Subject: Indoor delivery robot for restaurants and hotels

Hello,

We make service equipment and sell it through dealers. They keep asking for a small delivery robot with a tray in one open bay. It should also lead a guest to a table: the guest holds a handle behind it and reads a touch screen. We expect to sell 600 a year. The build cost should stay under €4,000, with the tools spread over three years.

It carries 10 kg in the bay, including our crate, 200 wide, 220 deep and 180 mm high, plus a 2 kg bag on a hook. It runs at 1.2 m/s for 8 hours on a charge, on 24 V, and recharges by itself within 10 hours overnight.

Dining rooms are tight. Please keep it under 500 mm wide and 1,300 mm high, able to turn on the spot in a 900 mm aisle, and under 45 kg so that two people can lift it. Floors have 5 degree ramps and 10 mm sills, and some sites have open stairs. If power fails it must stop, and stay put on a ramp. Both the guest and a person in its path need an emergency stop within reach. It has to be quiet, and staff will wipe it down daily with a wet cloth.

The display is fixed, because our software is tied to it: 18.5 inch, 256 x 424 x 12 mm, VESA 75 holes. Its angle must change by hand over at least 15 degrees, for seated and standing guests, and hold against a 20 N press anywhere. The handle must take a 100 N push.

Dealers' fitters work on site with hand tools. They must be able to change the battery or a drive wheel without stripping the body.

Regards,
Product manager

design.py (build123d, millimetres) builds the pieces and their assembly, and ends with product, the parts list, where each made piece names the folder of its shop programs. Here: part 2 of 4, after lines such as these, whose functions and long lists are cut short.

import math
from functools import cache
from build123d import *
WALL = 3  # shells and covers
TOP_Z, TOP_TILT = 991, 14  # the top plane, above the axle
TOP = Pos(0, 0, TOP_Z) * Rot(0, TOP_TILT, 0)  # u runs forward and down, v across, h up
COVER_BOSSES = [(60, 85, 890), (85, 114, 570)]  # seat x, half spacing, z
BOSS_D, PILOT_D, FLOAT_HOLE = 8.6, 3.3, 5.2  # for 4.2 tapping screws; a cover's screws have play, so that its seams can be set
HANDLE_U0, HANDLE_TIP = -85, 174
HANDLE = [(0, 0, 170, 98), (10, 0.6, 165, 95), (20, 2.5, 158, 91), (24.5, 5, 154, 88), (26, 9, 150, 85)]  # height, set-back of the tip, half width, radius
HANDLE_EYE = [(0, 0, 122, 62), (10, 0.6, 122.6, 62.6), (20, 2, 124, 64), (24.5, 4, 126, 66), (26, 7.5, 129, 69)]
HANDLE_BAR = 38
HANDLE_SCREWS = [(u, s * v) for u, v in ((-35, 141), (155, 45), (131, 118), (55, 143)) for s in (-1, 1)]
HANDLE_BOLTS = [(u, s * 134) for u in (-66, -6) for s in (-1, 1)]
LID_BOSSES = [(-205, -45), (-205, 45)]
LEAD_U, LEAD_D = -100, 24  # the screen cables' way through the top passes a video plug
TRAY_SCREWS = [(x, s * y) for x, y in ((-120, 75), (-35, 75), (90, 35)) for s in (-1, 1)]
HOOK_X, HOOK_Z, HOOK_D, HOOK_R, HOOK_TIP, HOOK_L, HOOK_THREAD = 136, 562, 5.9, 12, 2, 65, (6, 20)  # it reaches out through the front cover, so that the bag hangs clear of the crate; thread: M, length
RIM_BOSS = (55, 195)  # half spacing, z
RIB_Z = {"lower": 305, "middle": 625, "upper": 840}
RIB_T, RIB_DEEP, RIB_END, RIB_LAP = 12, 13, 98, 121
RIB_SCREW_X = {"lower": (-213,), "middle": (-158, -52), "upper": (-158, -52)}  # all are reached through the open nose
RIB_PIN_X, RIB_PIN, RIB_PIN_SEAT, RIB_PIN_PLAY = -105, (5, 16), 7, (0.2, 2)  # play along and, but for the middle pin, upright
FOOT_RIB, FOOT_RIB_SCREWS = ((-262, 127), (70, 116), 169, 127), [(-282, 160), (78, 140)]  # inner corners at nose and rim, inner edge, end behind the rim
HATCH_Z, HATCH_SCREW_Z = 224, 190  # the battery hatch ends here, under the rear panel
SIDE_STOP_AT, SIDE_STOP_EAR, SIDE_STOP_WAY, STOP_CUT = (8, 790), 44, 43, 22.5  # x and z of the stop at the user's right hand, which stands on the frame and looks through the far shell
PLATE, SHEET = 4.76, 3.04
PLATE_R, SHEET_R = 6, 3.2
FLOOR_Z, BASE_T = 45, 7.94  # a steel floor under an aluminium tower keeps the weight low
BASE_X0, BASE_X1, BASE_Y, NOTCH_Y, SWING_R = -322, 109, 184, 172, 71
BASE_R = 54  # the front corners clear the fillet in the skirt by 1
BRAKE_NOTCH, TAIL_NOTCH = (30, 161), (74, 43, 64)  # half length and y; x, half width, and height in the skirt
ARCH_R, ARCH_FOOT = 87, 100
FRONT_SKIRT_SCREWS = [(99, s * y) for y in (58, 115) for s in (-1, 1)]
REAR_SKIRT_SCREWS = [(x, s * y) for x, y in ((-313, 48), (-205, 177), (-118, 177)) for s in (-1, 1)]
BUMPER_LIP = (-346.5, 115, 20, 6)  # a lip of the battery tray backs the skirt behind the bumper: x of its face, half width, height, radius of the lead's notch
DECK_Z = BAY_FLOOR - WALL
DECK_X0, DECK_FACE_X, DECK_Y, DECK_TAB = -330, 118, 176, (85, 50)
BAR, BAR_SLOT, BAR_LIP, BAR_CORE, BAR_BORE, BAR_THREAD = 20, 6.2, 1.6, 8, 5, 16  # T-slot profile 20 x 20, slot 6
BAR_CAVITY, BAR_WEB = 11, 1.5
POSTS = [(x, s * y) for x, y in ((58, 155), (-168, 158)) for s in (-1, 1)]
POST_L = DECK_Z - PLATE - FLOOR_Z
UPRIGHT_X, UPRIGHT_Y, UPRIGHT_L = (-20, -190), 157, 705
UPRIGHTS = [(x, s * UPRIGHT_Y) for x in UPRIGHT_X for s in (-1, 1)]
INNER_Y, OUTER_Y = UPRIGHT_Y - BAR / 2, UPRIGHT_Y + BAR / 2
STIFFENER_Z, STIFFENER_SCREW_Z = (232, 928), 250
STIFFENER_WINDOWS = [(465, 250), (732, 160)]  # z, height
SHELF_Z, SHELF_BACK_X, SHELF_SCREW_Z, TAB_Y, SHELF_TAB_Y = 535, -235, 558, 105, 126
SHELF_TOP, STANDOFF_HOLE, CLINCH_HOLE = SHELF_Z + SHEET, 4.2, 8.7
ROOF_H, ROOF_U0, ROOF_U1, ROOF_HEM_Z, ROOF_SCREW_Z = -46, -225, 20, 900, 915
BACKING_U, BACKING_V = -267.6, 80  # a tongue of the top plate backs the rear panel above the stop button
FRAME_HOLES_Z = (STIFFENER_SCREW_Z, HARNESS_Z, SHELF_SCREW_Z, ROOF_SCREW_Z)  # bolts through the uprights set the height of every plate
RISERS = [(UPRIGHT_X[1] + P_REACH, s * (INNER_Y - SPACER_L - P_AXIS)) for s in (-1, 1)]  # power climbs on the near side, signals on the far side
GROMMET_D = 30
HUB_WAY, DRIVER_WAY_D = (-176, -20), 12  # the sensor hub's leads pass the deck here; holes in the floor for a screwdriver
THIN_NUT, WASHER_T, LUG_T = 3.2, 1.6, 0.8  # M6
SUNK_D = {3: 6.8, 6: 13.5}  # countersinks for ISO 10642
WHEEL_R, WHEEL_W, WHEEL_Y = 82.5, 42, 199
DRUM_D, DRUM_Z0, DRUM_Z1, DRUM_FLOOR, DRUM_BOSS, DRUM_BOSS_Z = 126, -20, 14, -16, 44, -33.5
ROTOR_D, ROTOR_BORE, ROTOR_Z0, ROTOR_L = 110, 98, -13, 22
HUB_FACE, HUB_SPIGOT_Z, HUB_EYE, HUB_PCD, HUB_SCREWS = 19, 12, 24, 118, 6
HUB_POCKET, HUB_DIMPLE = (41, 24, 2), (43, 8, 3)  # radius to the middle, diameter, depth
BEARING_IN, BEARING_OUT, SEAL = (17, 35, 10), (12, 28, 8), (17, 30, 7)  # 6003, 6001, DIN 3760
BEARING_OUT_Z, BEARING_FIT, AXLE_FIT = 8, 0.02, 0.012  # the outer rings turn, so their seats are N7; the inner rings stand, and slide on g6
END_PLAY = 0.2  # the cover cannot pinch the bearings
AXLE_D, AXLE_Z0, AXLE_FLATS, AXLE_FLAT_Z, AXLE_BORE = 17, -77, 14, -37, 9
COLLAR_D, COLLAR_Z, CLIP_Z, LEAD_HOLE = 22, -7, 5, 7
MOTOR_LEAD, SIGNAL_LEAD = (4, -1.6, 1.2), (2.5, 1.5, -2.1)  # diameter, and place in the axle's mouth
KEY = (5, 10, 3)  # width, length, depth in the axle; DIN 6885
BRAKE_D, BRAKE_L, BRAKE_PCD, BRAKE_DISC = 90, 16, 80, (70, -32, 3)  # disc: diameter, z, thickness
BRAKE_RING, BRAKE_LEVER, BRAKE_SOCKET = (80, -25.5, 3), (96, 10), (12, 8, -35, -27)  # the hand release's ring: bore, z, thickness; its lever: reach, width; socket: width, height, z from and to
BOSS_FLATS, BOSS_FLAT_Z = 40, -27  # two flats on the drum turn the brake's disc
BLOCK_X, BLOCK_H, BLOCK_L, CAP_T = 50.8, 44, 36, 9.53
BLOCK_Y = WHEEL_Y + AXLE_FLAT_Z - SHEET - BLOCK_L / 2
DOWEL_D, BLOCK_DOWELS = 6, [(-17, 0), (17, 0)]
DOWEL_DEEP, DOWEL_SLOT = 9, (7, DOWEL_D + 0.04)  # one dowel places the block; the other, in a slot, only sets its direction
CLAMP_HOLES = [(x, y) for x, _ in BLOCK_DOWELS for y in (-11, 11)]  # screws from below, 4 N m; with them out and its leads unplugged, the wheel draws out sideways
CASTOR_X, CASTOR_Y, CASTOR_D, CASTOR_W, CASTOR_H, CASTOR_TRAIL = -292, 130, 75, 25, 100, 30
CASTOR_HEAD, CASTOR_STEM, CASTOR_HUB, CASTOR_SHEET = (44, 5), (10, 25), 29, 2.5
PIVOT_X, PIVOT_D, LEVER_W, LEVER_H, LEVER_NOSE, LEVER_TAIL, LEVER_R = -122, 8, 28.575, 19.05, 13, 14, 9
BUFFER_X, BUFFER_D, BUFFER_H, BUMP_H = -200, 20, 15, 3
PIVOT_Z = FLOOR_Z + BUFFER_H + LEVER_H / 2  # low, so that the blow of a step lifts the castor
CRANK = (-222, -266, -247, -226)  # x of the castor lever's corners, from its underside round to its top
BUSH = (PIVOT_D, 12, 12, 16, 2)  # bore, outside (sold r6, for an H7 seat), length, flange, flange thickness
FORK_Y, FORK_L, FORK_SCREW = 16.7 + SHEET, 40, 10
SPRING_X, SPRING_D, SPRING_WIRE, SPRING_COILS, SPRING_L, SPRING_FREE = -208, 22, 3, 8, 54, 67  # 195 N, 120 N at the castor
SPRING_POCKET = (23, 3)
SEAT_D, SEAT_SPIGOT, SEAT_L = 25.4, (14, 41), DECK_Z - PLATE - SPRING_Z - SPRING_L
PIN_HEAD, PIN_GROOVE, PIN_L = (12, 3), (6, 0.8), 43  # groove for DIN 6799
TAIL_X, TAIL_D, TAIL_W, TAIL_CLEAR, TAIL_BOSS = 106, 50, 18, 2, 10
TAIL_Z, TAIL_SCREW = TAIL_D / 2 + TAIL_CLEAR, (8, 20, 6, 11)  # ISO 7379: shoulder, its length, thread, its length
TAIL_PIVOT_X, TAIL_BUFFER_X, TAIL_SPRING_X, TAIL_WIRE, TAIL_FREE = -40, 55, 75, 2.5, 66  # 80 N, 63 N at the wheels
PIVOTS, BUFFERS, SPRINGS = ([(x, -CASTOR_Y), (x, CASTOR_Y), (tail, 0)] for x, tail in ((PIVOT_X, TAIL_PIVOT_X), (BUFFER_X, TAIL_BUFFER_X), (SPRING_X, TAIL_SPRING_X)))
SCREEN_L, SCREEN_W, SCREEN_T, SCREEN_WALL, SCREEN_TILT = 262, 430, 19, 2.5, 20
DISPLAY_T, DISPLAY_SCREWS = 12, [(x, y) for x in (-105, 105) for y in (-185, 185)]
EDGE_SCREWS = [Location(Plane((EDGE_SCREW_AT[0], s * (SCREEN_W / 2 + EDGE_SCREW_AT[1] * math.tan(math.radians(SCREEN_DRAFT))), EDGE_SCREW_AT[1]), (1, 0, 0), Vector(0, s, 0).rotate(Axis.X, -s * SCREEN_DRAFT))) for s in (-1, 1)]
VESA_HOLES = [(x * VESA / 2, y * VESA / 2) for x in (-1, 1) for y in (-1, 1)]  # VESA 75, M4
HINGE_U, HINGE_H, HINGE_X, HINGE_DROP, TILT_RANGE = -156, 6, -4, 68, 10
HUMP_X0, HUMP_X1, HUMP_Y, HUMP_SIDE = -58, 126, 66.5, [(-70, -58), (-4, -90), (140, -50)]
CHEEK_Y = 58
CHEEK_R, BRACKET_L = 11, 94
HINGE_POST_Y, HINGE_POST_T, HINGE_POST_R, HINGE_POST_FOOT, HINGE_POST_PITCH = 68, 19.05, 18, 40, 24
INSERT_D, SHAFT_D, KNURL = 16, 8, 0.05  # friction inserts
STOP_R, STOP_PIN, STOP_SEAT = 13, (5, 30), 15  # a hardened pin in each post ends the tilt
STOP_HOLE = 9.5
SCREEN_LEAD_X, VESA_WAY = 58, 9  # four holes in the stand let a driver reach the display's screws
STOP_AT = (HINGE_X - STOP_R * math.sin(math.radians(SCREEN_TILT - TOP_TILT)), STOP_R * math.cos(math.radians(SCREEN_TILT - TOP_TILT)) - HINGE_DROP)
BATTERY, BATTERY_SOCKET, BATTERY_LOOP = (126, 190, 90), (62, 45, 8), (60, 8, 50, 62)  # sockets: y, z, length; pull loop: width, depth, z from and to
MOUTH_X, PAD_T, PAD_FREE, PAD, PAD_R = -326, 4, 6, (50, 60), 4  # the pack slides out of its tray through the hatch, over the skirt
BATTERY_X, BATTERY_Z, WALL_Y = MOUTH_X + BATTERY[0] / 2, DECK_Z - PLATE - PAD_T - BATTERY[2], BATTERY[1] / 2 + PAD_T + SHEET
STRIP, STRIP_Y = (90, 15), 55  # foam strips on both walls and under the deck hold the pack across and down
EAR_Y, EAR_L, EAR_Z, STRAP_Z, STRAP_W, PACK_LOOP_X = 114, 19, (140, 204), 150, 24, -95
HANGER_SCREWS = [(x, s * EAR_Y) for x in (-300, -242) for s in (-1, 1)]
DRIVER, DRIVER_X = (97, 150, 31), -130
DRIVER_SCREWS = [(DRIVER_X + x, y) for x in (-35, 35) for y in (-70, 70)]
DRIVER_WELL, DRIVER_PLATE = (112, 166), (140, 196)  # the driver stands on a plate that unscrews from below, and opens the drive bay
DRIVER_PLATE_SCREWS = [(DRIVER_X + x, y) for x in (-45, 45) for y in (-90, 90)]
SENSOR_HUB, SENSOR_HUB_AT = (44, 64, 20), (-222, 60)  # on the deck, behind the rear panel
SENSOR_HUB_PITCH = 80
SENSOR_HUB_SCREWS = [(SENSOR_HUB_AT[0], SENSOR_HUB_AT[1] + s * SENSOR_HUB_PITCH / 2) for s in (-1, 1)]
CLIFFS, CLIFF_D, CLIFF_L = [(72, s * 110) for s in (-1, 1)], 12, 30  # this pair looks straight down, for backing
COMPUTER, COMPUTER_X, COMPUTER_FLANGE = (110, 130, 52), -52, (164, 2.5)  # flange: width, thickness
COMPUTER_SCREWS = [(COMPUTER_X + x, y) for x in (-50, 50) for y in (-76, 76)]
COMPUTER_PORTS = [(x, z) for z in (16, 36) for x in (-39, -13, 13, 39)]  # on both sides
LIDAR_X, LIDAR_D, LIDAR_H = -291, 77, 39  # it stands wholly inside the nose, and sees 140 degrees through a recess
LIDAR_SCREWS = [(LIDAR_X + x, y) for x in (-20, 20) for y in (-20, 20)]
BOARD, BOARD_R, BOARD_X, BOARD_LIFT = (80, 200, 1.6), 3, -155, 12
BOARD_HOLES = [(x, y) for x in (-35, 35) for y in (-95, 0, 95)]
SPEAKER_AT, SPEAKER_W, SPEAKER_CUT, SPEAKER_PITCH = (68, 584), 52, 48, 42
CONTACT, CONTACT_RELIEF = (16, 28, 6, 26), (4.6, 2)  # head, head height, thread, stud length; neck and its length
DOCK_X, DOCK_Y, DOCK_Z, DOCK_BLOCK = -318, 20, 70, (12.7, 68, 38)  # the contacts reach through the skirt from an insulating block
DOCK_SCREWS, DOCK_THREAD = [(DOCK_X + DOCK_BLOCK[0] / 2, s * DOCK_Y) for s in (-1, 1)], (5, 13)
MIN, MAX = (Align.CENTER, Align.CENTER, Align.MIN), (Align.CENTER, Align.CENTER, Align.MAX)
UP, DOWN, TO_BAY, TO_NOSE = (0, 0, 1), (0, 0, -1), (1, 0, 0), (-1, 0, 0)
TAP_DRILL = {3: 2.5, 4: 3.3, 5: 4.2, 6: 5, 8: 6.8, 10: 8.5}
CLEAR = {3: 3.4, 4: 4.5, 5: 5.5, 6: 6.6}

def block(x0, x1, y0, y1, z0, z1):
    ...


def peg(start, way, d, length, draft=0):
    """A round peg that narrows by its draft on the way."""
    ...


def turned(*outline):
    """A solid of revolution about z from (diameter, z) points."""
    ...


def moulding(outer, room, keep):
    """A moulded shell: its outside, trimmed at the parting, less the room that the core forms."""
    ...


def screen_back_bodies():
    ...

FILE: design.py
def screen_back_holes():
    """Drilled after moulding: the ways of the cables, the hinge shafts, the stop pins, the VESA screws and the edge screws."""
    sides = [((x, s * (HUMP_Y + 2), z), (0, -s, 0), STOP_HOLE + 1) for s in (-1, 1) for x, z in ((HINGE_X, -HINGE_DROP), STOP_AT)]
    edges = [((place * Pos(0, 0, 2)).position, -place.z_axis.direction, CLEAR[4]) for place in EDGE_SCREWS]
    return [((SCREEN_LEAD_X, 0, -SCREEN_T - 62), UP, LEAD_D), *sides, *edges, *(((x, y, -SCREEN_T - 65), UP, VESA_WAY) for x, y in VESA_HOLES)]


def make_screen_back():
    with BuildPart() as back:
        add(moulding(*screen_back_bodies()))
        add([peg(at, way, d, 22) for at, way, d in screen_back_holes()], mode=Mode.SUBTRACT)
    return back.part


# ================================================================ frame
def tab(width, length, r=6):
    with BuildSketch() as sketch:
        Rectangle(width, length, align=(Align.CENTER, Align.MIN))
        if r:
            fillet(sketch.vertices().group_by(Axis.Y)[-1], r)
    return sketch.sketch


def eye_tab(width, height, r, x=0):
    """A flange or a post that tapers from its foot to a round head about (x, height)."""
    with BuildSketch() as sketch:
        with BuildLine():
            feet, touch = [Vector(s * width / 2, 0) for s in (-1, 1)], []
            for s, foot in zip((-1, 1), feet):
                reach = foot - Vector(x, height)
                touch.append(Vector(x, height) + reach.normalized().rotate(Axis.Z, s * math.degrees(math.acos(r / reach.length))) * r)
            Polyline(touch[0], *feet, touch[1])
            ThreePointArc(touch[1], (x, height + r), touch[0])
        make_face()
    return sketch.sketch


def flange(edge, out, toward, width, t, outline, angle=90):
    """A bend and its flange. edge: the middle of the sheet's edge, on the face that lies inside the bend. The outline's y runs on from the bend."""
    r, a, out, toward = PLATE_R if t > SHEET else SHEET_R, math.radians(angle), Vector(out), Vector(toward)
    across, centre = out.cross(toward), Vector(edge) + toward * r
    section = Face(Wire.make_polygon([Vector(edge) + across * (s * width / 2) - toward * h for s, h in ((-1, 0), (1, 0), (1, t), (-1, t))]))
    inward = toward * math.cos(a) - out * math.sin(a)
    leg = Plane(centre - inward * r, x_dir=across, z_dir=inward) * outline.face()
    return [Solid.revolve(section, angle, Axis(centre, across)), Solid.extrude(leg, inward * -t)]


def holes(points, d):
    """Round holes in the current sketch."""
    return [Face(Wire.make_circle(d / 2)).moved(Pos(*p)) for p in points]


def tapped(at, way, d, depth):
    """A blind thread and the drilled hole under it."""
    return peg(at, way, d, depth) + peg(at, way, TAP_DRILL[d], depth + 0.5 * d)


def at_blocks(pattern):
    return [(x, s * BLOCK_Y + y) for s in (-1, 1) for x, y in pattern]


FORK_SCREWS = [(x + dx, y) for x, y in PIVOTS for dx in (-FORK_SCREW, FORK_SCREW)]
FOOT_SCREWS = [(x, s * y) for s in (-1, 1) for x, y in FOOT_RIB_SCREWS]
RIB_SCREWS = [(x, z) for level, z in RIB_Z.items() for x in RIB_SCREW_X[level]]
HINGE_SCREWS = [(HINGE_U + u * HINGE_POST_PITCH / 2, s * (HINGE_POST_Y + HINGE_POST_T / 2)) for s in (-1, 1) for u in (-1, 1)]
SPEAKER_SCREWS = [(s * SPEAKER_AT[0] + y * SPEAKER_PITCH / 2, SPEAKER_AT[1] + z * SPEAKER_PITCH / 2) for s in (-1, 1) for y in (-1, 1) for z in (-1, 1)]
BEND, PLATE_BEND = SHEET + SHEET_R, PLATE + PLATE_R  # outside radii


def make_base_plate():
    with BuildPart() as plate:
        with BuildSketch():
            swing = (CASTOR_X + SWING_R, CASTOR_Y - SWING_R)  # room for the castors
            half = [(BASE_X1, NOTCH_Y), (10 - ARCH_FOOT, NOTCH_Y), (-ARCH_FOOT - 6, BASE_Y), (swing[0], BASE_Y), swing, (BASE_X0, swing[1])]
            Polygon(*half, *[(x, -y) for x, y in half[::-1]], align=None)
            for corner, r in zip(half, (BASE_R, 10, 10, 8, SWING_R, 8)):
                fillet(vertices().filter_by(lambda v: math.dist((v.X, abs(v.Y)), corner) < 0.01), r)
            for s in (-1, 1):
                with Locations((0, s * (BRAKE_NOTCH[1] + 20))):
                    RectangleRounded(2 * BRAKE_NOTCH[0], 40, 5, mode=Mode.SUBTRACT)
            with Locations((TAIL_NOTCH[0], 0)):
                RectangleRounded(80, 2 * TAIL_NOTCH[1], 6, align=(Align.MIN, Align.CENTER), mode=Mode.SUBTRACT)
            with Locations((DRIVER_X, 0)):
                RectangleRounded(*DRIVER_WELL, 6, mode=Mode.SUBTRACT)
            for d, points in ((CLEAR[6], POSTS + at_blocks(CLAMP_HOLES)), (CLEAR[5], DOCK_SCREWS), (CLIFF_D + 0.5, CLIFFS), (DRIVER_WAY_D, FOOT_SCREWS[1::2])):
                add(holes(points, d), mode=Mode.SUBTRACT)
            add(holes(at_blocks(BLOCK_DOWELS), DOWEL_D - 0.02), mode=Mode.SUBTRACT)  # reamed
            for d, points in ((4, FRONT_SKIRT_SCREWS + REAR_SKIRT_SCREWS + DRIVER_PLATE_SCREWS), (5, FORK_SCREWS), (6, BUFFERS)):
                add(holes(points, d), mode=Mode.SUBTRACT)  # tapped
        extrude(amount=BASE_T)
    return plate.part


def make_driver_plate():
    """It shuts the well in the base plate from below, and takes the driver's heat."""
    with BuildPart() as plate:
        with BuildSketch():
            with Locations((DRIVER_X, 0)):
                RectangleRounded(*DRIVER_PLATE, 8)
            add(holes(DRIVER_PLATE_SCREWS, CLEAR[4]), mode=Mode.SUBTRACT)
            add(holes(DRIVER_SCREWS, 4), mode=Mode.SUBTRACT)  # tapped
        extrude(amount=SHEET)
    return plate.part


def bar_section():
    deep, half = (BAR - BAR_CORE) / 2, BAR_CORE / 2 - BAR_WEB / math.sqrt(2)
    side = [(0, BAR_SLOT / 2), (-BAR_LIP, BAR_SLOT / 2), (-BAR_LIP, BAR_CAVITY / 2), (BAR_CAVITY / 2 - half - deep, BAR_CAVITY / 2), (-deep, half)]
    with BuildSketch() as section:
        RectangleRounded(BAR, BAR, 1.5)
        with PolarLocations(BAR / 2, 4):
            Polygon(*side, *[(x, -y) for x, y in side[::-1]], align=None, mode=Mode.SUBTRACT)
        Circle(BAR_BORE / 2, mode=Mode.SUBTRACT)
    return section.sketch


def make_post():
    with BuildPart() as post:
        extrude(bar_section(), POST_L)
        add([peg((0, 0, 0), UP, 6, BAR_THREAD), peg((0, 0, POST_L), DOWN, 6, BAR_THREAD)], mode=Mode.SUBTRACT)
    return post.part


def make_upright():
    with BuildPart() as upright:
        extrude(bar_section(), UPRIGHT_L)
        add(peg((0, 0, 0), UP, 6, BAR_THREAD), mode=Mode.SUBTRACT)
        add([peg((0, -BAR / 2, z - DECK_Z), (0, 1, 0), CLEAR[5], BAR) for z in FRAME_HOLES_Z], mode=Mode.SUBTRACT)
    return upright.part


def make_deck():
    """Its underside lies on z = 0. The tab in front carries the rim."""
    front = DECK_FACE_X - PLATE_BEND
    with BuildPart() as deck:
        with BuildSketch():
            with Locations(((DECK_X0 + front) / 2, 0)):
                Rectangle(front - DECK_X0, 2 * DECK_Y)
            fillet(vertices().group_by(Axis.X)[0], 70)
            fillet(vertices().group_by(Axis.X)[-1], 40)
            for d, points in ((CLEAR[6], POSTS + UPRIGHTS + SPRINGS), (CLEAR[5], HANGER_SCREWS), (CLEAR[3], LIDAR_SCREWS), (4, TRAY_SCREWS + FOOT_SCREWS + SENSOR_HUB_SCREWS), (GROMMET_D, [*RISERS, HUB_WAY])):
                add(holes(points, d), mode=Mode.SUBTRACT)
        extrude(amount=PLATE)
        add(turned((0, PLATE), (SUNK_D[6], PLATE), (0, PLATE - SUNK_D[6] / 2)).moved(Pos(*SPRINGS[2])), mode=Mode.SUBTRACT)  # this screw lies under the liner
        add([turned((0, 0), (SUNK_D[3], 0), (0, SUNK_D[3] / 2)).moved(Pos(*at)) for at in LIDAR_SCREWS], mode=Mode.SUBTRACT)  # these lie over the battery
        add(flange((front, 0, 0), TO_BAY, DOWN, 2 * DECK_TAB[0], PLATE, tab(2 * DECK_TAB[0], DECK_TAB[1] - PLATE_BEND)))
        add([peg((DECK_FACE_X, s * RIM_BOSS[0], RIM_BOSS[1] - DECK_Z + PLATE), TO_NOSE, FLOAT_HOLE, PLATE) for s in (-1, 1)], mode=Mode.SUBTRACT)
    return deck.part


def make_stiffener():
    """Drawn flat: x as in the robot, y for its height. One ear takes the lower rib's screw, the other, on the far side, a stop button."""
    middle, span = sum(UPRIGHT_X) / 2, UPRIGHT_X[0] - UPRIGHT_X[1]
    with BuildPart() as stiffener:
        with BuildSketch():
            with Locations((middle, sum(STIFFENER_Z) / 2)):
                RectangleRounded(span + BAR, STIFFENER_Z[1] - STIFFENER_Z[0], 6)
            for (x, z), size, upright in (((RIB_SCREW_X["lower"][0], RIB_Z["lower"]), 2 * RIB_T, UPRIGHT_X[1]), (SIDE_STOP_AT, SIDE_STOP_EAR, UPRIGHT_X[0])):
                with Locations(((x + upright) / 2, z)):
                    RectangleRounded(abs(x - upright) + size, size, 6)
            for z, height in STIFFENER_WINDOWS:
                with Locations((middle, z)):
                    RectangleRounded(span - 4 * BAR, height, 30, mode=Mode.SUBTRACT)
            add(holes([(x, z) for x in UPRIGHT_X for z in FRAME_HOLES_Z], CLEAR[5]), mode=Mode.SUBTRACT)
            add(holes(RIB_SCREWS, FLOAT_HOLE) + holes([SIDE_STOP_AT], STOP_CUT), mode=Mode.SUBTRACT)
            way = RIB_PIN[0] + RIB_PIN_PLAY[0]
            add(holes([(RIB_PIN_X, RIB_Z["middle"])], way), mode=Mode.SUBTRACT)
            with Locations((RIB_PIN_X, RIB_Z["lower"]), (RIB_PIN_X, RIB_Z["upper"])):
                SlotOverall(RIB_PIN[0] + RIB_PIN_PLAY[1], way, rotation=90, mode=Mode.SUBTRACT)
        extrude(amount=SHEET)
    return stiffener.part


def make_shelf():
    """Its underside lies on z = 0. Flanges: two for the uprights, one for the front cover and the bag hook, one for the speakers."""
    (front_x, boss_y, boss_z), side, back = COVER_BOSSES[1], INNER_Y - BEND, SHELF_BACK_X + BEND
    middle, span, front = sum(UPRIGHT_X) / 2, UPRIGHT_X[0] - UPRIGHT_X[1] + 30, front_x - BEND
    with BuildPart() as shelf:
        with BuildSketch():
            half = [(front, SHELF_TAB_Y), (45, SHELF_TAB_Y), (middle + span / 2 + 8, side), (back, side)]
            Polygon(*half, *[(x, -y) for x, y in half[::-1]], align=None)
            fillet(vertices().group_by(Axis.X)[0], 10)
            add(holes(RISERS, GROMMET_D) + holes(COMPUTER_SCREWS, 3), mode=Mode.SUBTRACT)
            add(holes([(BOARD_X + x, y) for x, y in BOARD_HOLES], STANDOFF_HOLE), mode=Mode.SUBTRACT)  # for self-clinching standoffs
        extrude(amount=SHEET)
        for s in (-1, 1):
            add(flange((middle, s * side, SHEET), (0, s, 0), UP, span, SHEET, tab(span, SHELF_SCREW_Z + 12 - SHELF_Z - BEND)))
            add([peg((x, s * INNER_Y, SHELF_SCREW_Z - SHELF_Z), (0, -s, 0), CLEAR[5], SHEET) for x in UPRIGHT_X], mode=Mode.SUBTRACT)
        add(flange((front, 0, SHEET), TO_BAY, UP, 2 * SHELF_TAB_Y, SHEET, tab(2 * SHELF_TAB_Y, boss_z + 12 - SHELF_Z - BEND)))
        add(flange((back, 0, SHEET), TO_NOSE, UP, 2 * TAB_Y, SHEET, tab(2 * TAB_Y, SPEAKER_AT[1] + 32 - SHELF_Z - BEND)))
        add([peg((front_x, s * boss_y, boss_z - SHELF_Z), TO_NOSE, FLOAT_HOLE, SHEET) for s in (-1, 1)], mode=Mode.SUBTRACT)
        add(peg((front_x, 0, HOOK_Z - SHELF_Z), TO_NOSE, CLINCH_HOLE, SHEET), mode=Mode.SUBTRACT)  # for the hook's self-clinching nut
        add([peg((SHELF_BACK_X, s * SPEAKER_AT[0], SPEAKER_AT[1] - SHELF_Z), TO_BAY, SPEAKER_CUT, SHEET) for s in (-1, 1)], mode=Mode.SUBTRACT)
        add([peg((SHELF_BACK_X, y, z - SHELF_Z), TO_BAY, 3, SHEET) for y, z in SPEAKER_SCREWS], mode=Mode.SUBTRACT)
    return shelf.part


def make_top_plate():
    """In the frame of the top plane. It carries the screen, the handle and the covers."""
    (front_x, boss_y, boss_z), level, slope = COVER_BOSSES[0], TOP.inverse(), math.radians(TOP_TILT)
    side, under, middle, span = INNER_Y - BEND, ROOF_H - SHEET, (ROOF_U0 + ROOF_U1) / 2, ROOF_U1 - ROOF_U0
    front = (front_x - BEND - (ROOF_H - BEND) * math.sin(slope)) / math.cos(slope)
    drop = lambda u: ((TOP * Pos(u, 0, ROOF_H - BEND)).position.Z - ROOF_HEM_Z) / math.cos(slope)
    with BuildPart() as plate:
        with BuildSketch(Plane.XY.offset(under)):
            half = [(front, TAB_Y), (front - 14, TAB_Y), (ROOF_U1, side), (ROOF_U0, side), (ROOF_U0, BACKING_V + 20), (BACKING_U, BACKING_V)]
            Polygon(*half, *[(x, -y) for x, y in half[::-1]], align=None)
            for d, points in ((CLEAR[5], HANDLE_BOLTS + HINGE_SCREWS), (CLEAR[4], LID_BOSSES), (GROMMET_D, [(LEAD_U, 0)])):
                add(holes(points, d), mode=Mode.SUBTRACT)
        extrude(amount=SHEET)
        for s in (-1, 1):
            with BuildSketch(mode=Mode.PRIVATE) as cheek:
                corners = [(s * span / 2, 0), (s * span / 2, drop(ROOF_U0)), (s * (span / 2 - 50), drop(ROOF_U0)), (-s * span / 2, drop(ROOF_U1) + 4), (-s * span / 2, 0)]
                Polygon(*corners[::s], align=None)
                fillet(cheek.vertices().filter_by(lambda v: v.Y > 1), 6)
            add(flange((middle, s * side, under), (0, s, 0), DOWN, span, SHEET, cheek.sketch))
            add([peg((x, s * INNER_Y, ROOF_SCREW_Z), (0, -s, 0), CLEAR[5], SHEET).moved(level) for x in UPRIGHT_X], mode=Mode.SUBTRACT)
        add(flange((front, 0, under), TO_BAY, DOWN, 2 * TAB_Y, SHEET, tab(2 * TAB_Y, 48), 90 - TOP_TILT))
        add([peg((front_x + 1, s * boss_y, boss_z), TO_NOSE, FLOAT_HOLE, SHEET + 2).moved(level) for s in (-1, 1)], mode=Mode.SUBTRACT)
    return plate.part


def make_handle_plate():
    """The steel inside the handle, which takes a push or a pull."""
    (_, _, w, r), (_, _, eye_w, eye_r), inset = HANDLE[0], HANDLE_EYE[0], WALL + 2
    with BuildPart() as plate:
        with BuildSketch():
            with Locations((HANDLE_TIP - inset, 0)):
                RectangleRounded(500, 2 * (w - inset - 2), r - inset, align=(Align.MAX, Align.CENTER))
            with Locations((HANDLE_TIP - HANDLE_BAR + inset, 0)):
                RectangleRounded(500, 2 * (eye_w + inset - 1), eye_r + inset, align=(Align.MAX, Align.CENTER), mode=Mode.SUBTRACT)
            with Locations((HANDLE_U0 + inset + 1, 0)):
                Rectangle(500, 500, align=(Align.MAX, Align.CENTER), mode=Mode.SUBTRACT)
            fillet(vertices().group_by(Axis.X)[0], 4)
            add(holes(HANDLE_SCREWS, CLEAR[4]) + holes(HANDLE_BOLTS, 5), mode=Mode.SUBTRACT)
        extrude(amount=PLATE)
    return plate.part


def make_battery_tray():
    """It hangs under the deck, with the pack on z = 0. Two ears at its mouth take the strap and the hatch.
    Its floor runs on and turns down behind the bumper, and so leads a knock past the pack into the deck."""
    x0, x1, side, top = MOUTH_X + BEND, MOUTH_X + BATTERY[0] + PAD_T - SHEET_R, WALL_Y - BEND, DECK_Z - PLATE - BATTERY_Z
    (low, high), (first, _), (last, _) = EAR_Z, HANGER_SCREWS[0], HANGER_SCREWS[-1]
    (lip_x, wing, drop, notch), root = BUMPER_LIP, side - SHEET
    with BuildSketch() as lip:
        half = [(root, 0), (wing, drop / 2), (wing, drop)]
        Polygon(*half, *[(-x, y) for x, y in half[::-1]], align=None)
        fillet(lip.vertices().filter_by(lambda v: v.Y > 1), SHEET_R)
        add(holes([(0, drop)], 2 * notch), mode=Mode.SUBTRACT)
    with BuildPart() as tray:
        add([block(x0, x1, -side, side, -SHEET, 0), block(lip_x + BEND, x0, -root, root, -SHEET, 0)])
        add(flange((lip_x + BEND, 0, -SHEET), TO_NOSE, DOWN, 2 * root, SHEET, lip.sketch))
        add(flange((x1, 0, 0), TO_BAY, UP, PAD[1] + 10, SHEET, tab(PAD[1] + 10, (BATTERY[2] + PAD[0]) / 2)))
        for s in (-1, 1):
            add(flange(((x0 + x1) / 2, s * side, 0), (0, s, 0), UP, x1 - x0, SHEET, tab(x1 - x0, top - BEND - SHEET_R, 0)))
            add(flange(((first + last) / 2, s * WALL_Y, top - BEND), UP, (0, s, 0), last - first + 24, SHEET, tab(last - first + 24, EAR_L)))
            add(flange((x0, s * WALL_Y, (low + high) / 2 - BATTERY_Z), TO_NOSE, (0, s, 0), high - low, SHEET, tab(high - low, EAR_L)))
            add([peg((MOUTH_X, s * EAR_Y, z - BATTERY_Z), TO_BAY, d, SHEET) for z, d in ((STRAP_Z, 5), (HATCH_SCREW_Z, 4))], mode=Mode.SUBTRACT)  # tapped
        add([peg((x, y, top), DOWN, 5, SHEET) for x, y in HANGER_SCREWS], mode=Mode.SUBTRACT)  # tapped
    return tray.part


def make_battery_strap():
    with BuildPart() as strap:
        with BuildSketch():
            RectangleRounded(STRAP_W, 2 * (EAR_Y + 8), 5)
            add(holes([(0, -EAR_Y), (0, EAR_Y)], CLEAR[5]), mode=Mode.SUBTRACT)
        extrude(amount=SHEET)
    return strap.part


def make_battery_pad():
    """Drawn free; the strap squeezes it by a third."""
    with BuildPart() as pad:
        with BuildSketch():
            RectangleRounded(*PAD, PAD_R)
        extrude(amount=PAD_FREE)
    return pad.part


def make_battery_strip():
    """Drawn free; the pack's rounded edges run onto its slip film and squeeze it by a third."""
    with BuildPart() as strip:
        with BuildSketch():
            RectangleRounded(*STRIP, PAD_R)
        extrude(amount=PAD_FREE)
    return strip.part


def make_bag_hook():
    with BuildPart() as hook:
        with BuildLine(Plane.XZ) as path:
            Line((0, HOOK_L), (0, 0))
            CenterArc((HOOK_R, 0), HOOK_R, 180, 180)
            Line((2 * HOOK_R, 0), (2 * HOOK_R, HOOK_TIP))
        with BuildSketch(Plane.XY.offset(HOOK_L)):
            Circle(HOOK_D / 2)
        sweep(path=path.line)
    return hook.part

# ================================================================ hub wheels
def axle_outline():
    shank, seat, clip = AXLE_D - AXLE_FIT, BEARING_OUT[0] - AXLE_FIT, AXLE_D - 0.8  # g6 for both bearings; groove for DIN 471
    return [(shank - 1, AXLE_Z0), (shank, AXLE_Z0 + 0.5), (shank, DRUM_FLOOR), (COLLAR_D, DRUM_FLOOR), (COLLAR_D, COLLAR_Z), (AXLE_D, COLLAR_Z), (AXLE_D, CLIP_Z), (clip, CLIP_Z), (clip, CLIP_Z + 1.1), (AXLE_D, CLIP_Z + 1.1), (AXLE_D, BEARING_OUT_Z - 0.4), (AXLE_D - 0.8, BEARING_OUT_Z), (seat, BEARING_OUT_Z), (seat, HUB_FACE - 1.5), (seat - 1, HUB_FACE - 1)]


def make_axle():
    with BuildPart() as axle:
        add(turned((0, AXLE_Z0), *axle_outline(), (0, HUB_FACE - 1)))
        add(peg((0, 0, AXLE_Z0), UP, AXLE_BORE, COLLAR_Z - 1.5 - AXLE_Z0), mode=Mode.SUBTRACT)  # for the leads
        add(peg((-COLLAR_D, 0, (DRUM_FLOOR + COLLAR_Z) / 2), TO_BAY, LEAD_HOLE, 2 * COLLAR_D), mode=Mode.SUBTRACT)
        add([block(-10, 10, *sorted((s * AXLE_FLATS / 2, s * 10)), AXLE_Z0, AXLE_FLAT_Z) for s in (-1, 1)], mode=Mode.SUBTRACT)  # the flats take the torque
        with BuildSketch(Plane.XZ.offset(-AXLE_D / 2)):
            with Locations((0, (COLLAR_Z + CLIP_Z) / 2)):
                SlotOverall(KEY[1], KEY[0], rotation=90)
        extrude(amount=KEY[2], mode=Mode.SUBTRACT)
    return axle.part


def drum_outside():
    return [(DRUM_BOSS - 1, DRUM_BOSS_Z), (DRUM_BOSS, DRUM_BOSS_Z + 0.5), (DRUM_BOSS, DRUM_Z0), (DRUM_D - 1, DRUM_Z0), (DRUM_D, DRUM_Z0 + 0.5), (DRUM_D, DRUM_Z1 - 0.5), (DRUM_D - 1, DRUM_Z1)]


def drum_inside():
    """Seats for the magnet ring, the 6003 bearing and the DIN 3760 seal."""
    seat, shoulder = BEARING_IN[1] - BEARING_FIT, DRUM_FLOOR - BEARING_IN[2]
    return [(ROTOR_D + 1, DRUM_Z1), (ROTOR_D, DRUM_Z1 - 0.5), (ROTOR_D, ROTOR_Z0), (ROTOR_D - 6, ROTOR_Z0), (ROTOR_D - 6, DRUM_FLOOR), (seat + 1, DRUM_FLOOR), (seat, DRUM_FLOOR - 0.5), (seat, shoulder), (SEAL[1], shoulder), (SEAL[1], DRUM_BOSS_Z + 0.5), (SEAL[1] + 1, DRUM_BOSS_Z)]


def on_circle(d, count, start=0):
    return [(d / 2 * math.cos(a), d / 2 * math.sin(a)) for a in (math.radians(start + 360 * k / count) for k in range(count))]


def make_hub_drum():
    with BuildPart() as drum:
        add(turned(*drum_outside(), *drum_inside()))
        add([tapped((x, y, DRUM_Z1), DOWN, 4, 10) for x, y in on_circle(HUB_PCD, HUB_SCREWS)], mode=Mode.SUBTRACT)
        add([block(-DRUM_BOSS, DRUM_BOSS, *sorted((s * BOSS_FLATS / 2, s * DRUM_BOSS)), DRUM_BOSS_Z, BOSS_FLAT_Z) for s in (-1, 1)], mode=Mode.SUBTRACT)
    return drum.part


def cover_outside():
    spigot, rim, boss = ROTOR_D - 0.06, DRUM_D - 0.5, BEARING_OUT[1] + 8
    return [(boss - 1, BEARING_OUT_Z), (boss, BEARING_OUT_Z + 0.5), (boss, HUB_SPIGOT_Z), (spigot - 1, HUB_SPIGOT_Z), (spigot, HUB_SPIGOT_Z + 0.5), (spigot, DRUM_Z1), (rim, DRUM_Z1), (rim, HUB_FACE - 0.5), (rim - 1, HUB_FACE)]


def cover_inside():
    """The eye, and the seat for the 6001 bearing."""
    seat, shoulder = BEARING_OUT[1] - BEARING_FIT, BEARING_OUT_Z + END_PLAY + BEARING_OUT[2]
    return [(HUB_EYE + 1, HUB_FACE), (HUB_EYE, HUB_FACE - 0.5), (HUB_EYE, shoulder), (seat, shoulder), (seat, BEARING_OUT_Z + 0.5), (seat + 1, BEARING_OUT_Z)]


def make_hub_cover():
    with BuildPart() as cover:
        add(turned(*cover_outside(), *cover_inside()))
        add([peg((x, y, HUB_FACE), DOWN, CLEAR[4], HUB_FACE - DRUM_Z1) for x, y in on_circle(HUB_PCD, HUB_SCREWS)], mode=Mode.SUBTRACT)
        add([peg((x, y, HUB_FACE), DOWN, *HUB_POCKET[1:]) for x, y in on_circle(2 * HUB_POCKET[0], 3, 90)], mode=Mode.SUBTRACT)
        add([peg((x, y, HUB_FACE), DOWN, *HUB_DIMPLE[1:]) for x, y in on_circle(2 * HUB_DIMPLE[0], 3, 30)], mode=Mode.SUBTRACT)
    return cover.part


def make_axle_block():
    """Stands on z = 0. The axle's upper flat stands a little proud, so that the cap squeezes it."""
    with BuildPart() as holder:
        Box(BLOCK_X, BLOCK_L, BLOCK_H, align=MIN)
        with BuildSketch(Plane.XZ):
            half, floor = AXLE_D / 2 + 0.05, WHEEL_R - AXLE_FLATS / 2 - FLOOR_Z
            side = [(half, floor), (half, BLOCK_H - 0.5), (half + 0.5, BLOCK_H)]
            Polygon(*side, *[(-x, z) for x, z in side[::-1]], align=None)
        extrude(amount=BLOCK_L, both=True, mode=Mode.SUBTRACT)
        add([peg((x, y, 0), UP, CLEAR[6], BLOCK_H) for x, y in CLAMP_HOLES], mode=Mode.SUBTRACT)
        add([peg((x, y, 0), UP, DOWEL_D - 0.2, DOWEL_DEEP + 1) for x, y in BLOCK_DOWELS], mode=Mode.SUBTRACT)
        with BuildSketch():
            with Locations(BLOCK_DOWELS[0]):
                Circle((DOWEL_D + 0.02) / 2)  # reamed
            with Locations(BLOCK_DOWELS[1]):
                SlotOverall(*DOWEL_SLOT)
        extrude(amount=DOWEL_DEEP, mode=Mode.SUBTRACT)
    return holder.part


def make_axle_cap():
    with BuildPart() as cap:
        with BuildSketch():
            RectangleRounded(BLOCK_X, BLOCK_L, 3)
            add(holes(CLAMP_HOLES, 6), mode=Mode.SUBTRACT)  # tapped
        extrude(amount=CAP_T)
    return cap.part


BRAKE_SCREWS = on_circle(BRAKE_PCD, 3, 90)
READER_SCREWS = [(-24, -11), (-24, 11)]


def two_flats(d, flats):
    with BuildSketch() as sketch:
        Circle(d / 2)
        Rectangle(d + 2, flats, mode=Mode.INTERSECT)
    return sketch.sketch


def make_brake_plate():
    """It sits on the axle's flats, between their shoulder and the block, and takes the brake's torque."""
    with BuildPart() as plate:
        with BuildSketch():
            Circle(BRAKE_D / 2 + 1)
            with Locations((0, FLOOR_Z + 4 - WHEEL_R)):
                Rectangle(2 * BRAKE_D, BRAKE_D, align=(Align.CENTER, Align.MAX), mode=Mode.SUBTRACT)
            add([two_flats(AXLE_D + 0.2, AXLE_FLATS + 0.2), *holes(BRAKE_SCREWS, CLEAR[4])], mode=Mode.SUBTRACT)
        extrude(amount=SHEET)
    return plate.part


def make_brake_body():
    (d, z, t), (ring, ring_z, ring_t), (wide, high, z0, z1) = BRAKE_DISC, BRAKE_RING, BRAKE_SOCKET
    with BuildPart() as body:
        add(sleeve(DRUM_BOSS + 2, BRAKE_D, AXLE_FLAT_Z, AXLE_FLAT_Z + BRAKE_L))
        add(peg((0, 0, z - 0.15), UP, d + 1, t + 0.3), mode=Mode.SUBTRACT)
        add([peg((x, y, AXLE_FLAT_Z), UP, 4, 7) for x, y in BRAKE_SCREWS], mode=Mode.SUBTRACT)
        add(sleeve(ring - 0.2, BRAKE_D + 2, ring_z - 0.1, ring_z + ring_t + 0.1), mode=Mode.SUBTRACT)
        add(block(-wide / 2, wide / 2, BRAKE_D / 2 - 2, BRAKE_D / 2 + high, z0, z1))  # keyed socket
    return body.part


def make_brake_lever():
    """The brake's hand release, as on a wheelchair: the cams of its ring lift the armature, and it rests in a detent at each end."""
    (ring, z, t), (reach, wide) = BRAKE_RING, BRAKE_LEVER
    with BuildPart() as lever:
        with BuildSketch(Plane.XY.offset(z)):
            Circle(BRAKE_D / 2)
            with Locations((reach / 2, 0)):
                SlotOverall(reach, wide)
            Circle(ring / 2, mode=Mode.SUBTRACT)
        extrude(amount=t)
    return lever.part


def make_brake_disc():
    d, z, t = BRAKE_DISC
    with BuildPart() as disc:
        with BuildSketch(Plane.XY.offset(z)):
            Circle(d / 2)
            add(two_flats(DRUM_BOSS + 0.1, BOSS_FLATS + 0.1), mode=Mode.SUBTRACT)
        extrude(amount=t)
    return disc.part


def make_stator():
    with BuildPart() as stator:
        add(turned((AXLE_D + 0.02, COLLAR_Z), (64, COLLAR_Z), (64, ROTOR_Z0 + 1), (ROTOR_BORE - 1, ROTOR_Z0 + 1), (ROTOR_BORE - 1, ROTOR_Z0 + ROTOR_L - 1), (64, ROTOR_Z0 + ROTOR_L - 1), (64, CLIP_Z), (AXLE_D + 0.02, CLIP_Z)))
        with Locations((0, 0, ROTOR_Z0 + ROTOR_L / 2)):
            with PolarLocations(40, 27):
                Box(11, 7, ROTOR_L + 3)  # coils
            with PolarLocations(ROTOR_BORE / 2, 27, 180 / 27):
                Box(6, 2, ROTOR_L, mode=Mode.SUBTRACT)  # slot openings
        add(block(-KEY[0] / 2 - 0.01, KEY[0] / 2 + 0.01, 0, AXLE_D / 2 + 2.3, COLLAR_Z, CLIP_Z), mode=Mode.SUBTRACT)
        add([peg((x, y, COLLAR_Z), UP, 3, 7) for x, y in READER_SCREWS], mode=Mode.SUBTRACT)
    return stator.part


def make_magnet_ring():
    with BuildPart() as rotor:
        add(turned((ROTOR_BORE, ROTOR_Z0), (ROTOR_D - 1.1, ROTOR_Z0), (ROTOR_D - 0.1, ROTOR_Z0 + 0.5), (ROTOR_D - 0.1, ROTOR_Z0 + ROTOR_L), (ROTOR_BORE, ROTOR_Z0 + ROTOR_L)))
        with PolarLocations(ROTOR_BORE / 2, 30):
            Box(5, 1, 2 * ROTOR_L, mode=Mode.SUBTRACT)  # between the magnets
    return rotor.part


def make_encoder_ring():
    return turned((46, DRUM_FLOOR), (58, DRUM_FLOOR), (58, DRUM_FLOOR + 2), (46, DRUM_FLOOR + 2))


def make_encoder_reader():
    with BuildPart() as reader:
        add([block(-30, -21, -7, 7, DRUM_FLOOR + 2.5, COLLAR_Z), block(-27.5, -20.5, -14.5, 14.5, COLLAR_Z - 2, COLLAR_Z)])
        add([peg((x, y, COLLAR_Z), DOWN, CLEAR[3], 2) for x, y in READER_SCREWS], mode=Mode.SUBTRACT)
    return reader.part


def make_tyre():
    with BuildPart() as tyre:
        with BuildSketch(Plane.XZ):
            with Locations((DRUM_D / 2 + 0.05, 0)):
                Rectangle(WHEEL_R - DRUM_D / 2 - 0.05, WHEEL_W, align=(Align.MIN, Align.CENTER))
            fillet(vertices().group_by(Axis.X)[-1], 12)
            fillet(vertices().group_by(Axis.X)[0], 1)
        revolve(axis=Axis.Z)
    return tyre.part


def bearing_rings(size, shoulder):
    (bore, outside, width), k = size, 0.3
    row = lambda d, half: [(d, width / 2 - half), (d - 1.6, width / 2 - half), (d - 1.6, width / 2 + half), (d, width / 2 + half)]
    inner = turned((bore, k), (bore + 2 * k, 0), (shoulder, 0), *row(shoulder, 1.55), (shoulder, width), (bore + 2 * k, width), (bore, width - k))
    return inner, turned((shoulder + 0.2, 0), (outside - 2 * k, 0), (outside, k), (outside, width - k), (outside - 2 * k, width), (shoulder + 0.2, width), *row(shoulder + 0.2, 1.5)[::-1])


def make_shaft_seal():
    bore, outside, width = SEAL
    return turned((outside - 0.9, 0), (outside, 0.7), (outside, width - 0.7), (outside - 0.9, width), (outside - 3.6, width), (outside - 3.6, 2), (bore + 4.2, 2), (bore + 4.2, width - 0.4), (bore + 3.2, width - 0.4), (bore, 5), (bore + 3, 0))


def make_lead_sleeve():
    """It lines the axle's cross hole."""
    return sleeve(LEAD_HOLE - 1, LEAD_HOLE - 0.04, AXLE_BORE / 2 - 0.3, COLLAR_D / 2 + 0.7)


def make_lead_seal():
    """Sealant in the axle's mouth: it shuts the way into the motor, and holds the leads."""
    with BuildPart() as plug:
        with BuildSketch(Plane.XY.offset(AXLE_Z0)):
            Circle(AXLE_BORE / 2 - 0.02)
            for d, x, y in (MOTOR_LEAD, SIGNAL_LEAD):
                add(holes([(x, y)], d + 0.2), mode=Mode.SUBTRACT)
        extrude(amount=8)
    return plug.part


def make_key():
    with BuildPart() as key:
        with BuildSketch(Plane.XZ):
            SlotOverall(KEY[1] - 0.2, KEY[0], rotation=90)
        extrude(amount=-KEY[0])
    return key.part


def make_circlip():
    with BuildPart() as ring:
        with BuildSketch():
            with Locations((0, 0.5)):
                Circle(AXLE_D / 2 + 1.45)
            with Locations((0, -9)):
                RectangleRounded(10, 4.6, 1.2)
            Circle(AXLE_D / 2 - 0.4, mode=Mode.SUBTRACT)
            Rectangle(3.3, AXLE_D, align=(Align.CENTER, Align.MAX), mode=Mode.SUBTRACT)
            add(holes([(-3.4, -9.6), (3.4, -9.6)], 1.7), mode=Mode.SUBTRACT)
        extrude(amount=1)
    return ring.part


# ================================================================ castors
def castor_lever_side():
    """Side view, about the pivot. It rises over the castor's sweep."""
    low, seat, tip = -LEVER_H / 2, CASTOR_H - PIVOT_Z, CASTOR_X - LEVER_TAIL - PIVOT_X
    crank = [(x - PIVOT_X, z) for x, z in zip(CRANK, (low, seat, seat + LEVER_H, -low))]
    with BuildSketch() as side:
        Polygon((LEVER_NOSE, low), (LEVER_NOSE, -low), *crank[:1:-1], (tip, seat + LEVER_H), (tip, seat), *crank[1::-1], align=None)
        fillet(side.vertices().filter_by(lambda v: tip + 1 < v.X < 0), LEVER_R)
    return side.sketch


def tail_lever_side():
    """Side view, about the pivot. It drops to the wheels just past its buffer."""
    low, x, z = -LEVER_H / 2, TAIL_X - TAIL_PIVOT_X, TAIL_Z - PIVOT_Z
    heel, knee = TAIL_BUFFER_X - TAIL_PIVOT_X + BUFFER_D - 2, TAIL_SPRING_X - TAIL_PIVOT_X + SPRING_POCKET[0] - 2
    with BuildSketch() as side:
        Polygon((-LEVER_NOSE, -low), (-LEVER_NOSE, low), (heel, low), (x - TAIL_BOSS + 2, z - TAIL_BOSS), (x + TAIL_BOSS + 3, z - TAIL_BOSS), (knee, -low), align=None)
        fillet(side.vertices().filter_by(lambda v: v.X > 0), LEVER_R)
    return side.sketch


def sprung_lever(side, spring_x):
    """Its origin is the pivot."""
    seat, w = BUSH[1], LEVER_W / 2
    with BuildPart() as part:
        with BuildSketch(Plane.XZ):
            add(side)
        extrude(amount=w, both=True)
        add(turned((0, -w), (seat + 1, -w), (seat, 0.5 - w), (seat, w - 0.5), (seat + 1, w), (0, w)).rotate(Axis.X, 90), mode=Mode.SUBTRACT)
        add(peg((spring_x, 0, LEVER_H / 2), DOWN, *SPRING_POCKET), mode=Mode.SUBTRACT)
    return part.part


def make_castor_lever():
    with BuildPart() as part:
        add(sprung_lever(castor_lever_side(), SPRING_X - PIVOT_X))
        add(peg((CASTOR_X - PIVOT_X, 0, CASTOR_H - PIVOT_Z), UP, CASTOR_STEM[0], LEVER_H), mode=Mode.SUBTRACT)  # M10 for the castor's stem
    return part.part


def make_tail_lever():
    with BuildPart() as part:
        add(sprung_lever(tail_lever_side(), TAIL_SPRING_X - TAIL_PIVOT_X))
        add(peg((TAIL_X - TAIL_PIVOT_X, -LEVER_W / 2, TAIL_Z - PIVOT_Z), (0, 1, 0), TAIL_SCREW[2], LEVER_W), mode=Mode.SUBTRACT)  # M6 for the shoulder screws
    return part.part


def make_lever_fork():
    side, height = FORK_Y - BEND, PIVOT_Z - FLOOR_Z
    with BuildPart() as fork:
        with BuildSketch():
            Rectangle(FORK_L, 2 * side)
            add(holes([(-FORK_SCREW, 0), (FORK_SCREW, 0)], CLEAR[5]), mode=Mode.SUBTRACT)
        extrude(amount=SHEET)
        for s in (-1, 1):
            add(flange((0, s * side, SHEET), (0, s, 0), UP, FORK_L, SHEET, eye_tab(FORK_L, height - BEND, 11)))
        add(peg((0, -FORK_Y, height), (0, 1, 0), PIVOT_D, 2 * FORK_Y), mode=Mode.SUBTRACT)  # reamed in line
    return fork.part


def pin_outline():
    """The head bears on z = 0."""
    (head, high), (groove, wide), d, clip = PIN_HEAD, PIN_GROOVE, PIVOT_D - 0.04, -2 * FORK_Y - 0.4
    return [(d - 1, -PIN_L), (d, 0.5 - PIN_L), (d, clip - wide), (groove, clip - wide), (groove, clip), (d, clip), (d, 0), (head, 0), (head, high)]


def make_pivot_pin():
    return turned((0, -PIN_L), *pin_outline(), (0, PIN_HEAD[1]))


def make_castor_spring():
    return sleeve(SPRING_D - 2 * SPRING_WIRE, SPRING_D, 0, SPRING_L)


def make_tail_spring():
    return sleeve(SPRING_D - 2 * TAIL_WIRE, SPRING_D, 0, SPRING_L)


def seat_outline():
    """The spring bears on z = 0; the spigot guides it and carries the bump stop."""
    d, length = SEAT_SPIGOT
    return [(d - 2, -length), (d, 1 - length), (d, 0), (SEAT_D, 0), (SEAT_D, SEAT_L)]


def make_spring_seat():
    with BuildPart() as seat:
        add(turned((0, -SEAT_SPIGOT[1]), *seat_outline(), (0, SEAT_L)))
        add(tapped((0, 0, SEAT_L), DOWN, 6, 14), mode=Mode.SUBTRACT)
    return seat.part


def make_bush():
    bore, outside, length, rim, t = BUSH
    return turned((bore, t), (rim, t), (rim, 0), (outside, 0), (outside, t + 0.4 - length), (outside - 0.8, t - length), (bore, t - length))


def make_e_clip():
    with BuildPart() as clip:
        with BuildSketch():
            Circle(6)
            Circle(PIN_GROOVE[0] / 2, mode=Mode.SUBTRACT)
            Rectangle(5.3, 7, align=(Align.CENTER, Align.MAX), mode=Mode.SUBTRACT)
        extrude(amount=0.7)
    return clip.part


def make_buffer_stud():
    return turned((0, -10), (5, -10), (6, -9.5), (6, 0), (BUFFER_D - 0.6, 0), (BUFFER_D - 0.6, 2), (0, 2))


def make_buffer_rubber():
    return turned((0, 2), (BUFFER_D, 2), (BUFFER_D, BUFFER_H), (0, BUFFER_H))


def make_bump_stop():
    return turned((0, 0), (10, 0), (8.4, -BUMP_H), (0, -BUMP_H))


CASTOR_AXLE = Location((CASTOR_TRAIL, 0, CASTOR_D / 2 - CASTOR_H), (90, 0, 0))
KING_PIN = 12


def make_castor_stem():
    (head, cup), (d, length) = CASTOR_HEAD, CASTOR_STEM
    under = -cup - CASTOR_SHEET - 0.4
    return turned((0, length), (d - 2, length), (d, length - 1), (d, 0), (head - 4, 0), (head, -2), (head, -cup), (KING_PIN, -cup), (KING_PIN, under), (KING_PIN + 5, under), (KING_PIN + 5, under - 2), (0, under - 2))


def make_castor_fork():
    (head, cup), t = CASTOR_HEAD, CASTOR_SHEET
    top = -cup - 0.2
    with BuildPart() as fork:
        with BuildSketch(Plane.XY.offset(top)):
            Circle(head / 2)
            Rectangle(0.7 * head, CASTOR_HUB + 2 * t)
            Circle(KING_PIN / 2 + 0.1, mode=Mode.SUBTRACT)
        extrude(amount=-t)
        for s in (-1, 1):  # the legs trail back to the axle
            with BuildSketch(Plane.XZ.offset(s * (CASTOR_HUB + t) / 2)):
                with Locations((0, top - t / 2)):
                    Rectangle(0.7 * head, t)
                with Locations((CASTOR_TRAIL, CASTOR_D / 2 - CASTOR_H)):
                    Circle(10.4)
                make_hull()
            extrude(amount=t / 2, both=True)
        with Locations(CASTOR_AXLE):
            Cylinder(6.8, CASTOR_HUB + 2 * t + 6.4)
            Cylinder(6.8, CASTOR_HUB, mode=Mode.SUBTRACT)
            Cylinder(4, CASTOR_HUB)
    return fork.part


def small_wheel(d, width, hub, axle=Location()):
    """A tread on a web and a hub, bored for an 8 mm axle."""
    with BuildPart() as wheel:
        with Locations(axle):
            Cylinder(d / 2, width)
            fillet(wheel.edges().filter_by(GeomType.CIRCLE), width / 5)
            Cylinder(0.37 * d, width, mode=Mode.SUBTRACT)
            Cylinder(0.37 * d, width / 2)
            Cylinder(9.2, hub - 0.4)
            Cylinder(4.1, hub, mode=Mode.SUBTRACT)
    return wheel.part


def make_castor_wheel():
    return small_wheel(CASTOR_D, CASTOR_W, CASTOR_HUB, CASTOR_AXLE)


def make_tail_wheel():
    return small_wheel(TAIL_D, TAIL_W, TAIL_SCREW[1])


def make_shoulder_screw():
    d, length, m, deep = TAIL_SCREW
    return with_socket(turned((0, -deep), (m - 1.2, -deep), (m, 0.6 - deep), (m, -2.6), (4.6, -2.6), (4.6, 0), (d, 0), (d, length), (13, length), (13, length + 5.5), (0, length + 5.5)), 4, length + 5.5, 3.3)


# ================================================================ screen
def make_display():
    with BuildPart() as display:
        with BuildSketch():
            RectangleRounded(SCREEN_L - 2 * SCREEN_WALL - 1.2, SCREEN_W - 2 * SCREEN_WALL - 1.2, 3)
        extrude(amount=-DISPLAY_T)
        add(block(SCREEN_LEAD_X + 22, SCREEN_LEAD_X + 50, -18, 18, -DISPLAY_T - 10, -DISPLAY_T))  # sockets
        add([peg((x, y, -DISPLAY_T), UP, d, 7) for d, points in ((4, VESA_HOLES), (3, DISPLAY_SCREWS)) for x, y in points], mode=Mode.SUBTRACT)
        add([peg((0, 0, -SCREEN_WALL), DOWN, 8, 2).moved(place) for place in EDGE_SCREWS])  # seats for the edge screws
        add([peg((0, 0, -SCREEN_WALL), DOWN, 4, 7).moved(place) for place in EDGE_SCREWS], mode=Mode.SUBTRACT)
    return display.part


def make_screen_bracket():
    side, inside = CHEEK_Y - PLATE_BEND, -DISPLAY_T - PLATE
    with BuildPart() as bracket:
        with BuildSketch(Plane.XY.offset(inside)):
            Rectangle(BRACKET_L, 2 * side)
            add(holes(VESA_HOLES, CLEAR[4]), mode=Mode.SUBTRACT)
        extrude(amount=PLATE)
        for s in (-1, 1):
            add(flange((0, s * side, inside), (0, s, 0), DOWN, BRACKET_L, PLATE, eye_tab(BRACKET_L, HINGE_DROP - DISPLAY_T - PLATE_BEND, CHEEK_R, -s * HINGE_X)))
        add(peg((HINGE_X, -CHEEK_Y, -HINGE_DROP), (0, 1, 0), SHAFT_D, 2 * CHEEK_Y), mode=Mode.SUBTRACT)  # reamed in line
        add(peg((STOP_AT[0], -CHEEK_Y, STOP_AT[1]), (0, 1, 0), STOP_HOLE, 2 * CHEEK_Y), mode=Mode.SUBTRACT)
    return bracket.part


def make_hinge_post():
    """Lies flat, with its foot on y = 0."""
    height, t = HINGE_H - ROOF_H, HINGE_POST_T
    with BuildPart() as post:
        extrude(eye_tab(HINGE_POST_FOOT, height, HINGE_POST_R), t, dir=UP)
        add(turned((0, 0), (INSERT_D + 1, 0), (INSERT_D, 0.5), (INSERT_D, t - 0.5), (INSERT_D + 1, t), (0, t)).moved(Pos(0, height)), mode=Mode.SUBTRACT)
        add([tapped((s * HINGE_POST_PITCH / 2, 0, t / 2), (0, 1, 0), 5, 12) for s in (-1, 1)], mode=Mode.SUBTRACT)
        add(peg((0, height + STOP_R, 0), UP, STOP_PIN[0] - 0.02, STOP_SEAT) + peg((0, height + STOP_R, 0), UP, STOP_PIN[0] - 0.2, STOP_SEAT + 1), mode=Mode.SUBTRACT)
    return post.part


def make_friction_housing():
    """z runs outward from the post's inner face. It is knurled outside, and grips the shaft."""
    d = INSERT_D + KNURL
    return turned((SHAFT_D, 0), (d - 1, 0), (d, 0.5), (d, HINGE_POST_T), (0, HINGE_POST_T), (0, HINGE_POST_T - 2), (SHAFT_D, HINGE_POST_T - 2))


def make_friction_shaft():
    """It is pressed into the bracket's cheek up to its collar, against a spacer between the cheeks, before the display goes on."""
    cheek, d, collar = CHEEK_Y - HINGE_POST_Y, SHAFT_D + KNURL, STOP_HOLE
    tip = cheek - PLATE - 1
    return turned((0, tip), (d - 1.2, tip), (d, tip + 0.6), (d, cheek), (collar, cheek), (collar, -0.2), (d, -0.2), (d, HINGE_POST_T - 2), (0, HINGE_POST_T - 2))


# ================================================================ electrics
def make_power_board():
    with BuildPart() as board:
        with BuildSketch():
            RectangleRounded(*BOARD[:2], BOARD_R)
            add(holes(BOARD_HOLES, 3.2), mode=Mode.SUBTRACT)
        extrude(amount=BOARD[2])
    return board.part


def make_dock_contact():
    head, high, thread, length = CONTACT
    neck, relief = CONTACT_RELIEF
    return turned((0, -length), (thread - 1.2, -length), (thread, 0.6 - length), (thread, -relief), (neck, -relief), (neck, 0), (head, 0), (head, high), (0, high))


def make_dock_block():
    """Stands on z = 0. Each contact is screwed through it and locked by a nut; its lug lies between that nut and a second one."""
    thick, width, height = DOCK_BLOCK
    with BuildPart() as holder:
        Box(thick, width, height, align=MIN)
        add([peg((-thick / 2, s * DOCK_Y, DOCK_Z - FLOOR_Z), TO_BAY, CONTACT[2], thick) for s in (-1, 1)], mode=Mode.SUBTRACT)  # tapped
        add([tapped((0, y, 0), UP, *DOCK_THREAD) for _, y in DOCK_SCREWS], mode=Mode.SUBTRACT)
    return holder.part


def make_ring_terminal():
    with BuildPart() as terminal:
        with BuildSketch():
            Circle(5.5)
            Rectangle(4.6, 12, align=(Align.CENTER, Align.MIN))
            Circle(3.2, mode=Mode.SUBTRACT)
        extrude(amount=LUG_T)
        add(peg((0, 11, 2.3), (0, 1, 0), 4.4, 8))
    return terminal.part


def make_battery():
    (y, z, length), (wide, deep, z0, z1), face = BATTERY_SOCKET, BATTERY_LOOP, -BATTERY[0] / 2
    with BuildPart() as battery:
        Box(*BATTERY, align=MIN)
        fillet(battery.edges(), 6)
        add(block(face - deep, face, -wide / 2, wide / 2, z0, z1) - block(face - deep + 1.5, face, 1.5 - wide / 2, wide / 2 - 1.5, z0, z1))  # webbing loop
        add(block(0, BATTERY[0] / 2 + length, -y - 8, 8 - y, z - 4, z + 4))  # XT60 socket
        add(peg((0, y, z), TO_BAY, 9, BATTERY[0] / 2 + length))  # socket of the gauge
    return battery.part


def make_sensor_hub():
    length, width, height = SENSOR_HUB
    with BuildPart() as hub:
        with BuildSketch():
            RectangleRounded(length, width + 28, 4)
            add(holes([(0, s * SENSOR_HUB_PITCH / 2) for s in (-1, 1)], CLEAR[4]), mode=Mode.SUBTRACT)
        extrude(amount=3)
        Box(length, width, height - 4, align=MIN)
        with GridLocations(22, 20, 2, 3):
            Box(7, 13, height, align=MIN)  # sockets
    return hub.part


def make_motor_driver():
    length, width, height = DRIVER
    with BuildPart() as driver:
        Box(length, width, 3, align=MIN)
        Box(length, width - 26, height - 6, align=MIN)
        with Locations((15, 0, 0)):
            with GridLocations(0, 12, 1, 9):
                Box(length - 34, 3, height, align=MIN)  # fins
        with Locations((0, 0, 14)):
            with GridLocations(24, width - 18, 2, 2):
                Box(16, 8, 10, align=MIN)  # motor and encoder sockets
        with Locations((-34, -30, 0), (-34, 30, 0)):
            Box(10, 18, height + 2, align=MIN)  # supply and CAN sockets
        add([peg((x - DRIVER_X, y, 0), UP, CLEAR[4], 3) for x, y in DRIVER_SCREWS], mode=Mode.SUBTRACT)
    return driver.part


def make_computer():
    length, width, height = COMPUTER
    with BuildPart() as computer:
        Box(*COMPUTER, align=MIN)
        fillet(computer.edges().filter_by(Axis.Z), 4)
        add([turned((d, height), (d + 6, height), (d + 6, height - 2), (d, height - 2)) for d in (24, 36, 48, 60)], mode=Mode.SUBTRACT)  # fan grille
        add([block(x - 7, x + 7, -width / 2 - 4, width / 2 + 4, z - 4, z + 4) for x, z in COMPUTER_PORTS])
        add([peg((44, y, height), UP, 8, 50, 1) for y in (-50, 50)])  # Wi-Fi aerials
        with BuildSketch():
            RectangleRounded(length, COMPUTER_FLANGE[0], 4)
            add(holes([(x - COMPUTER_X, y) for x, y in COMPUTER_SCREWS], CLEAR[3]), mode=Mode.SUBTRACT)
        extrude(amount=COMPUTER_FLANGE[1])
    return computer.part


def make_lidar():
    with BuildPart() as lidar:
        add(turned((0, 0), (LIDAR_D, 0), (LIDAR_D, 22), (LIDAR_D - 7, 24), (LIDAR_D - 9, LIDAR_H - 1), (LIDAR_D - 11, LIDAR_H), (0, LIDAR_H)))
        add(block(0, LIDAR_D / 2 + 4, -9, 9, 5, 15))  # socket
        add([peg((x - LIDAR_X, y, 0), UP, 3, 7) for x, y in LIDAR_SCREWS], mode=Mode.SUBTRACT)
    return lidar.part
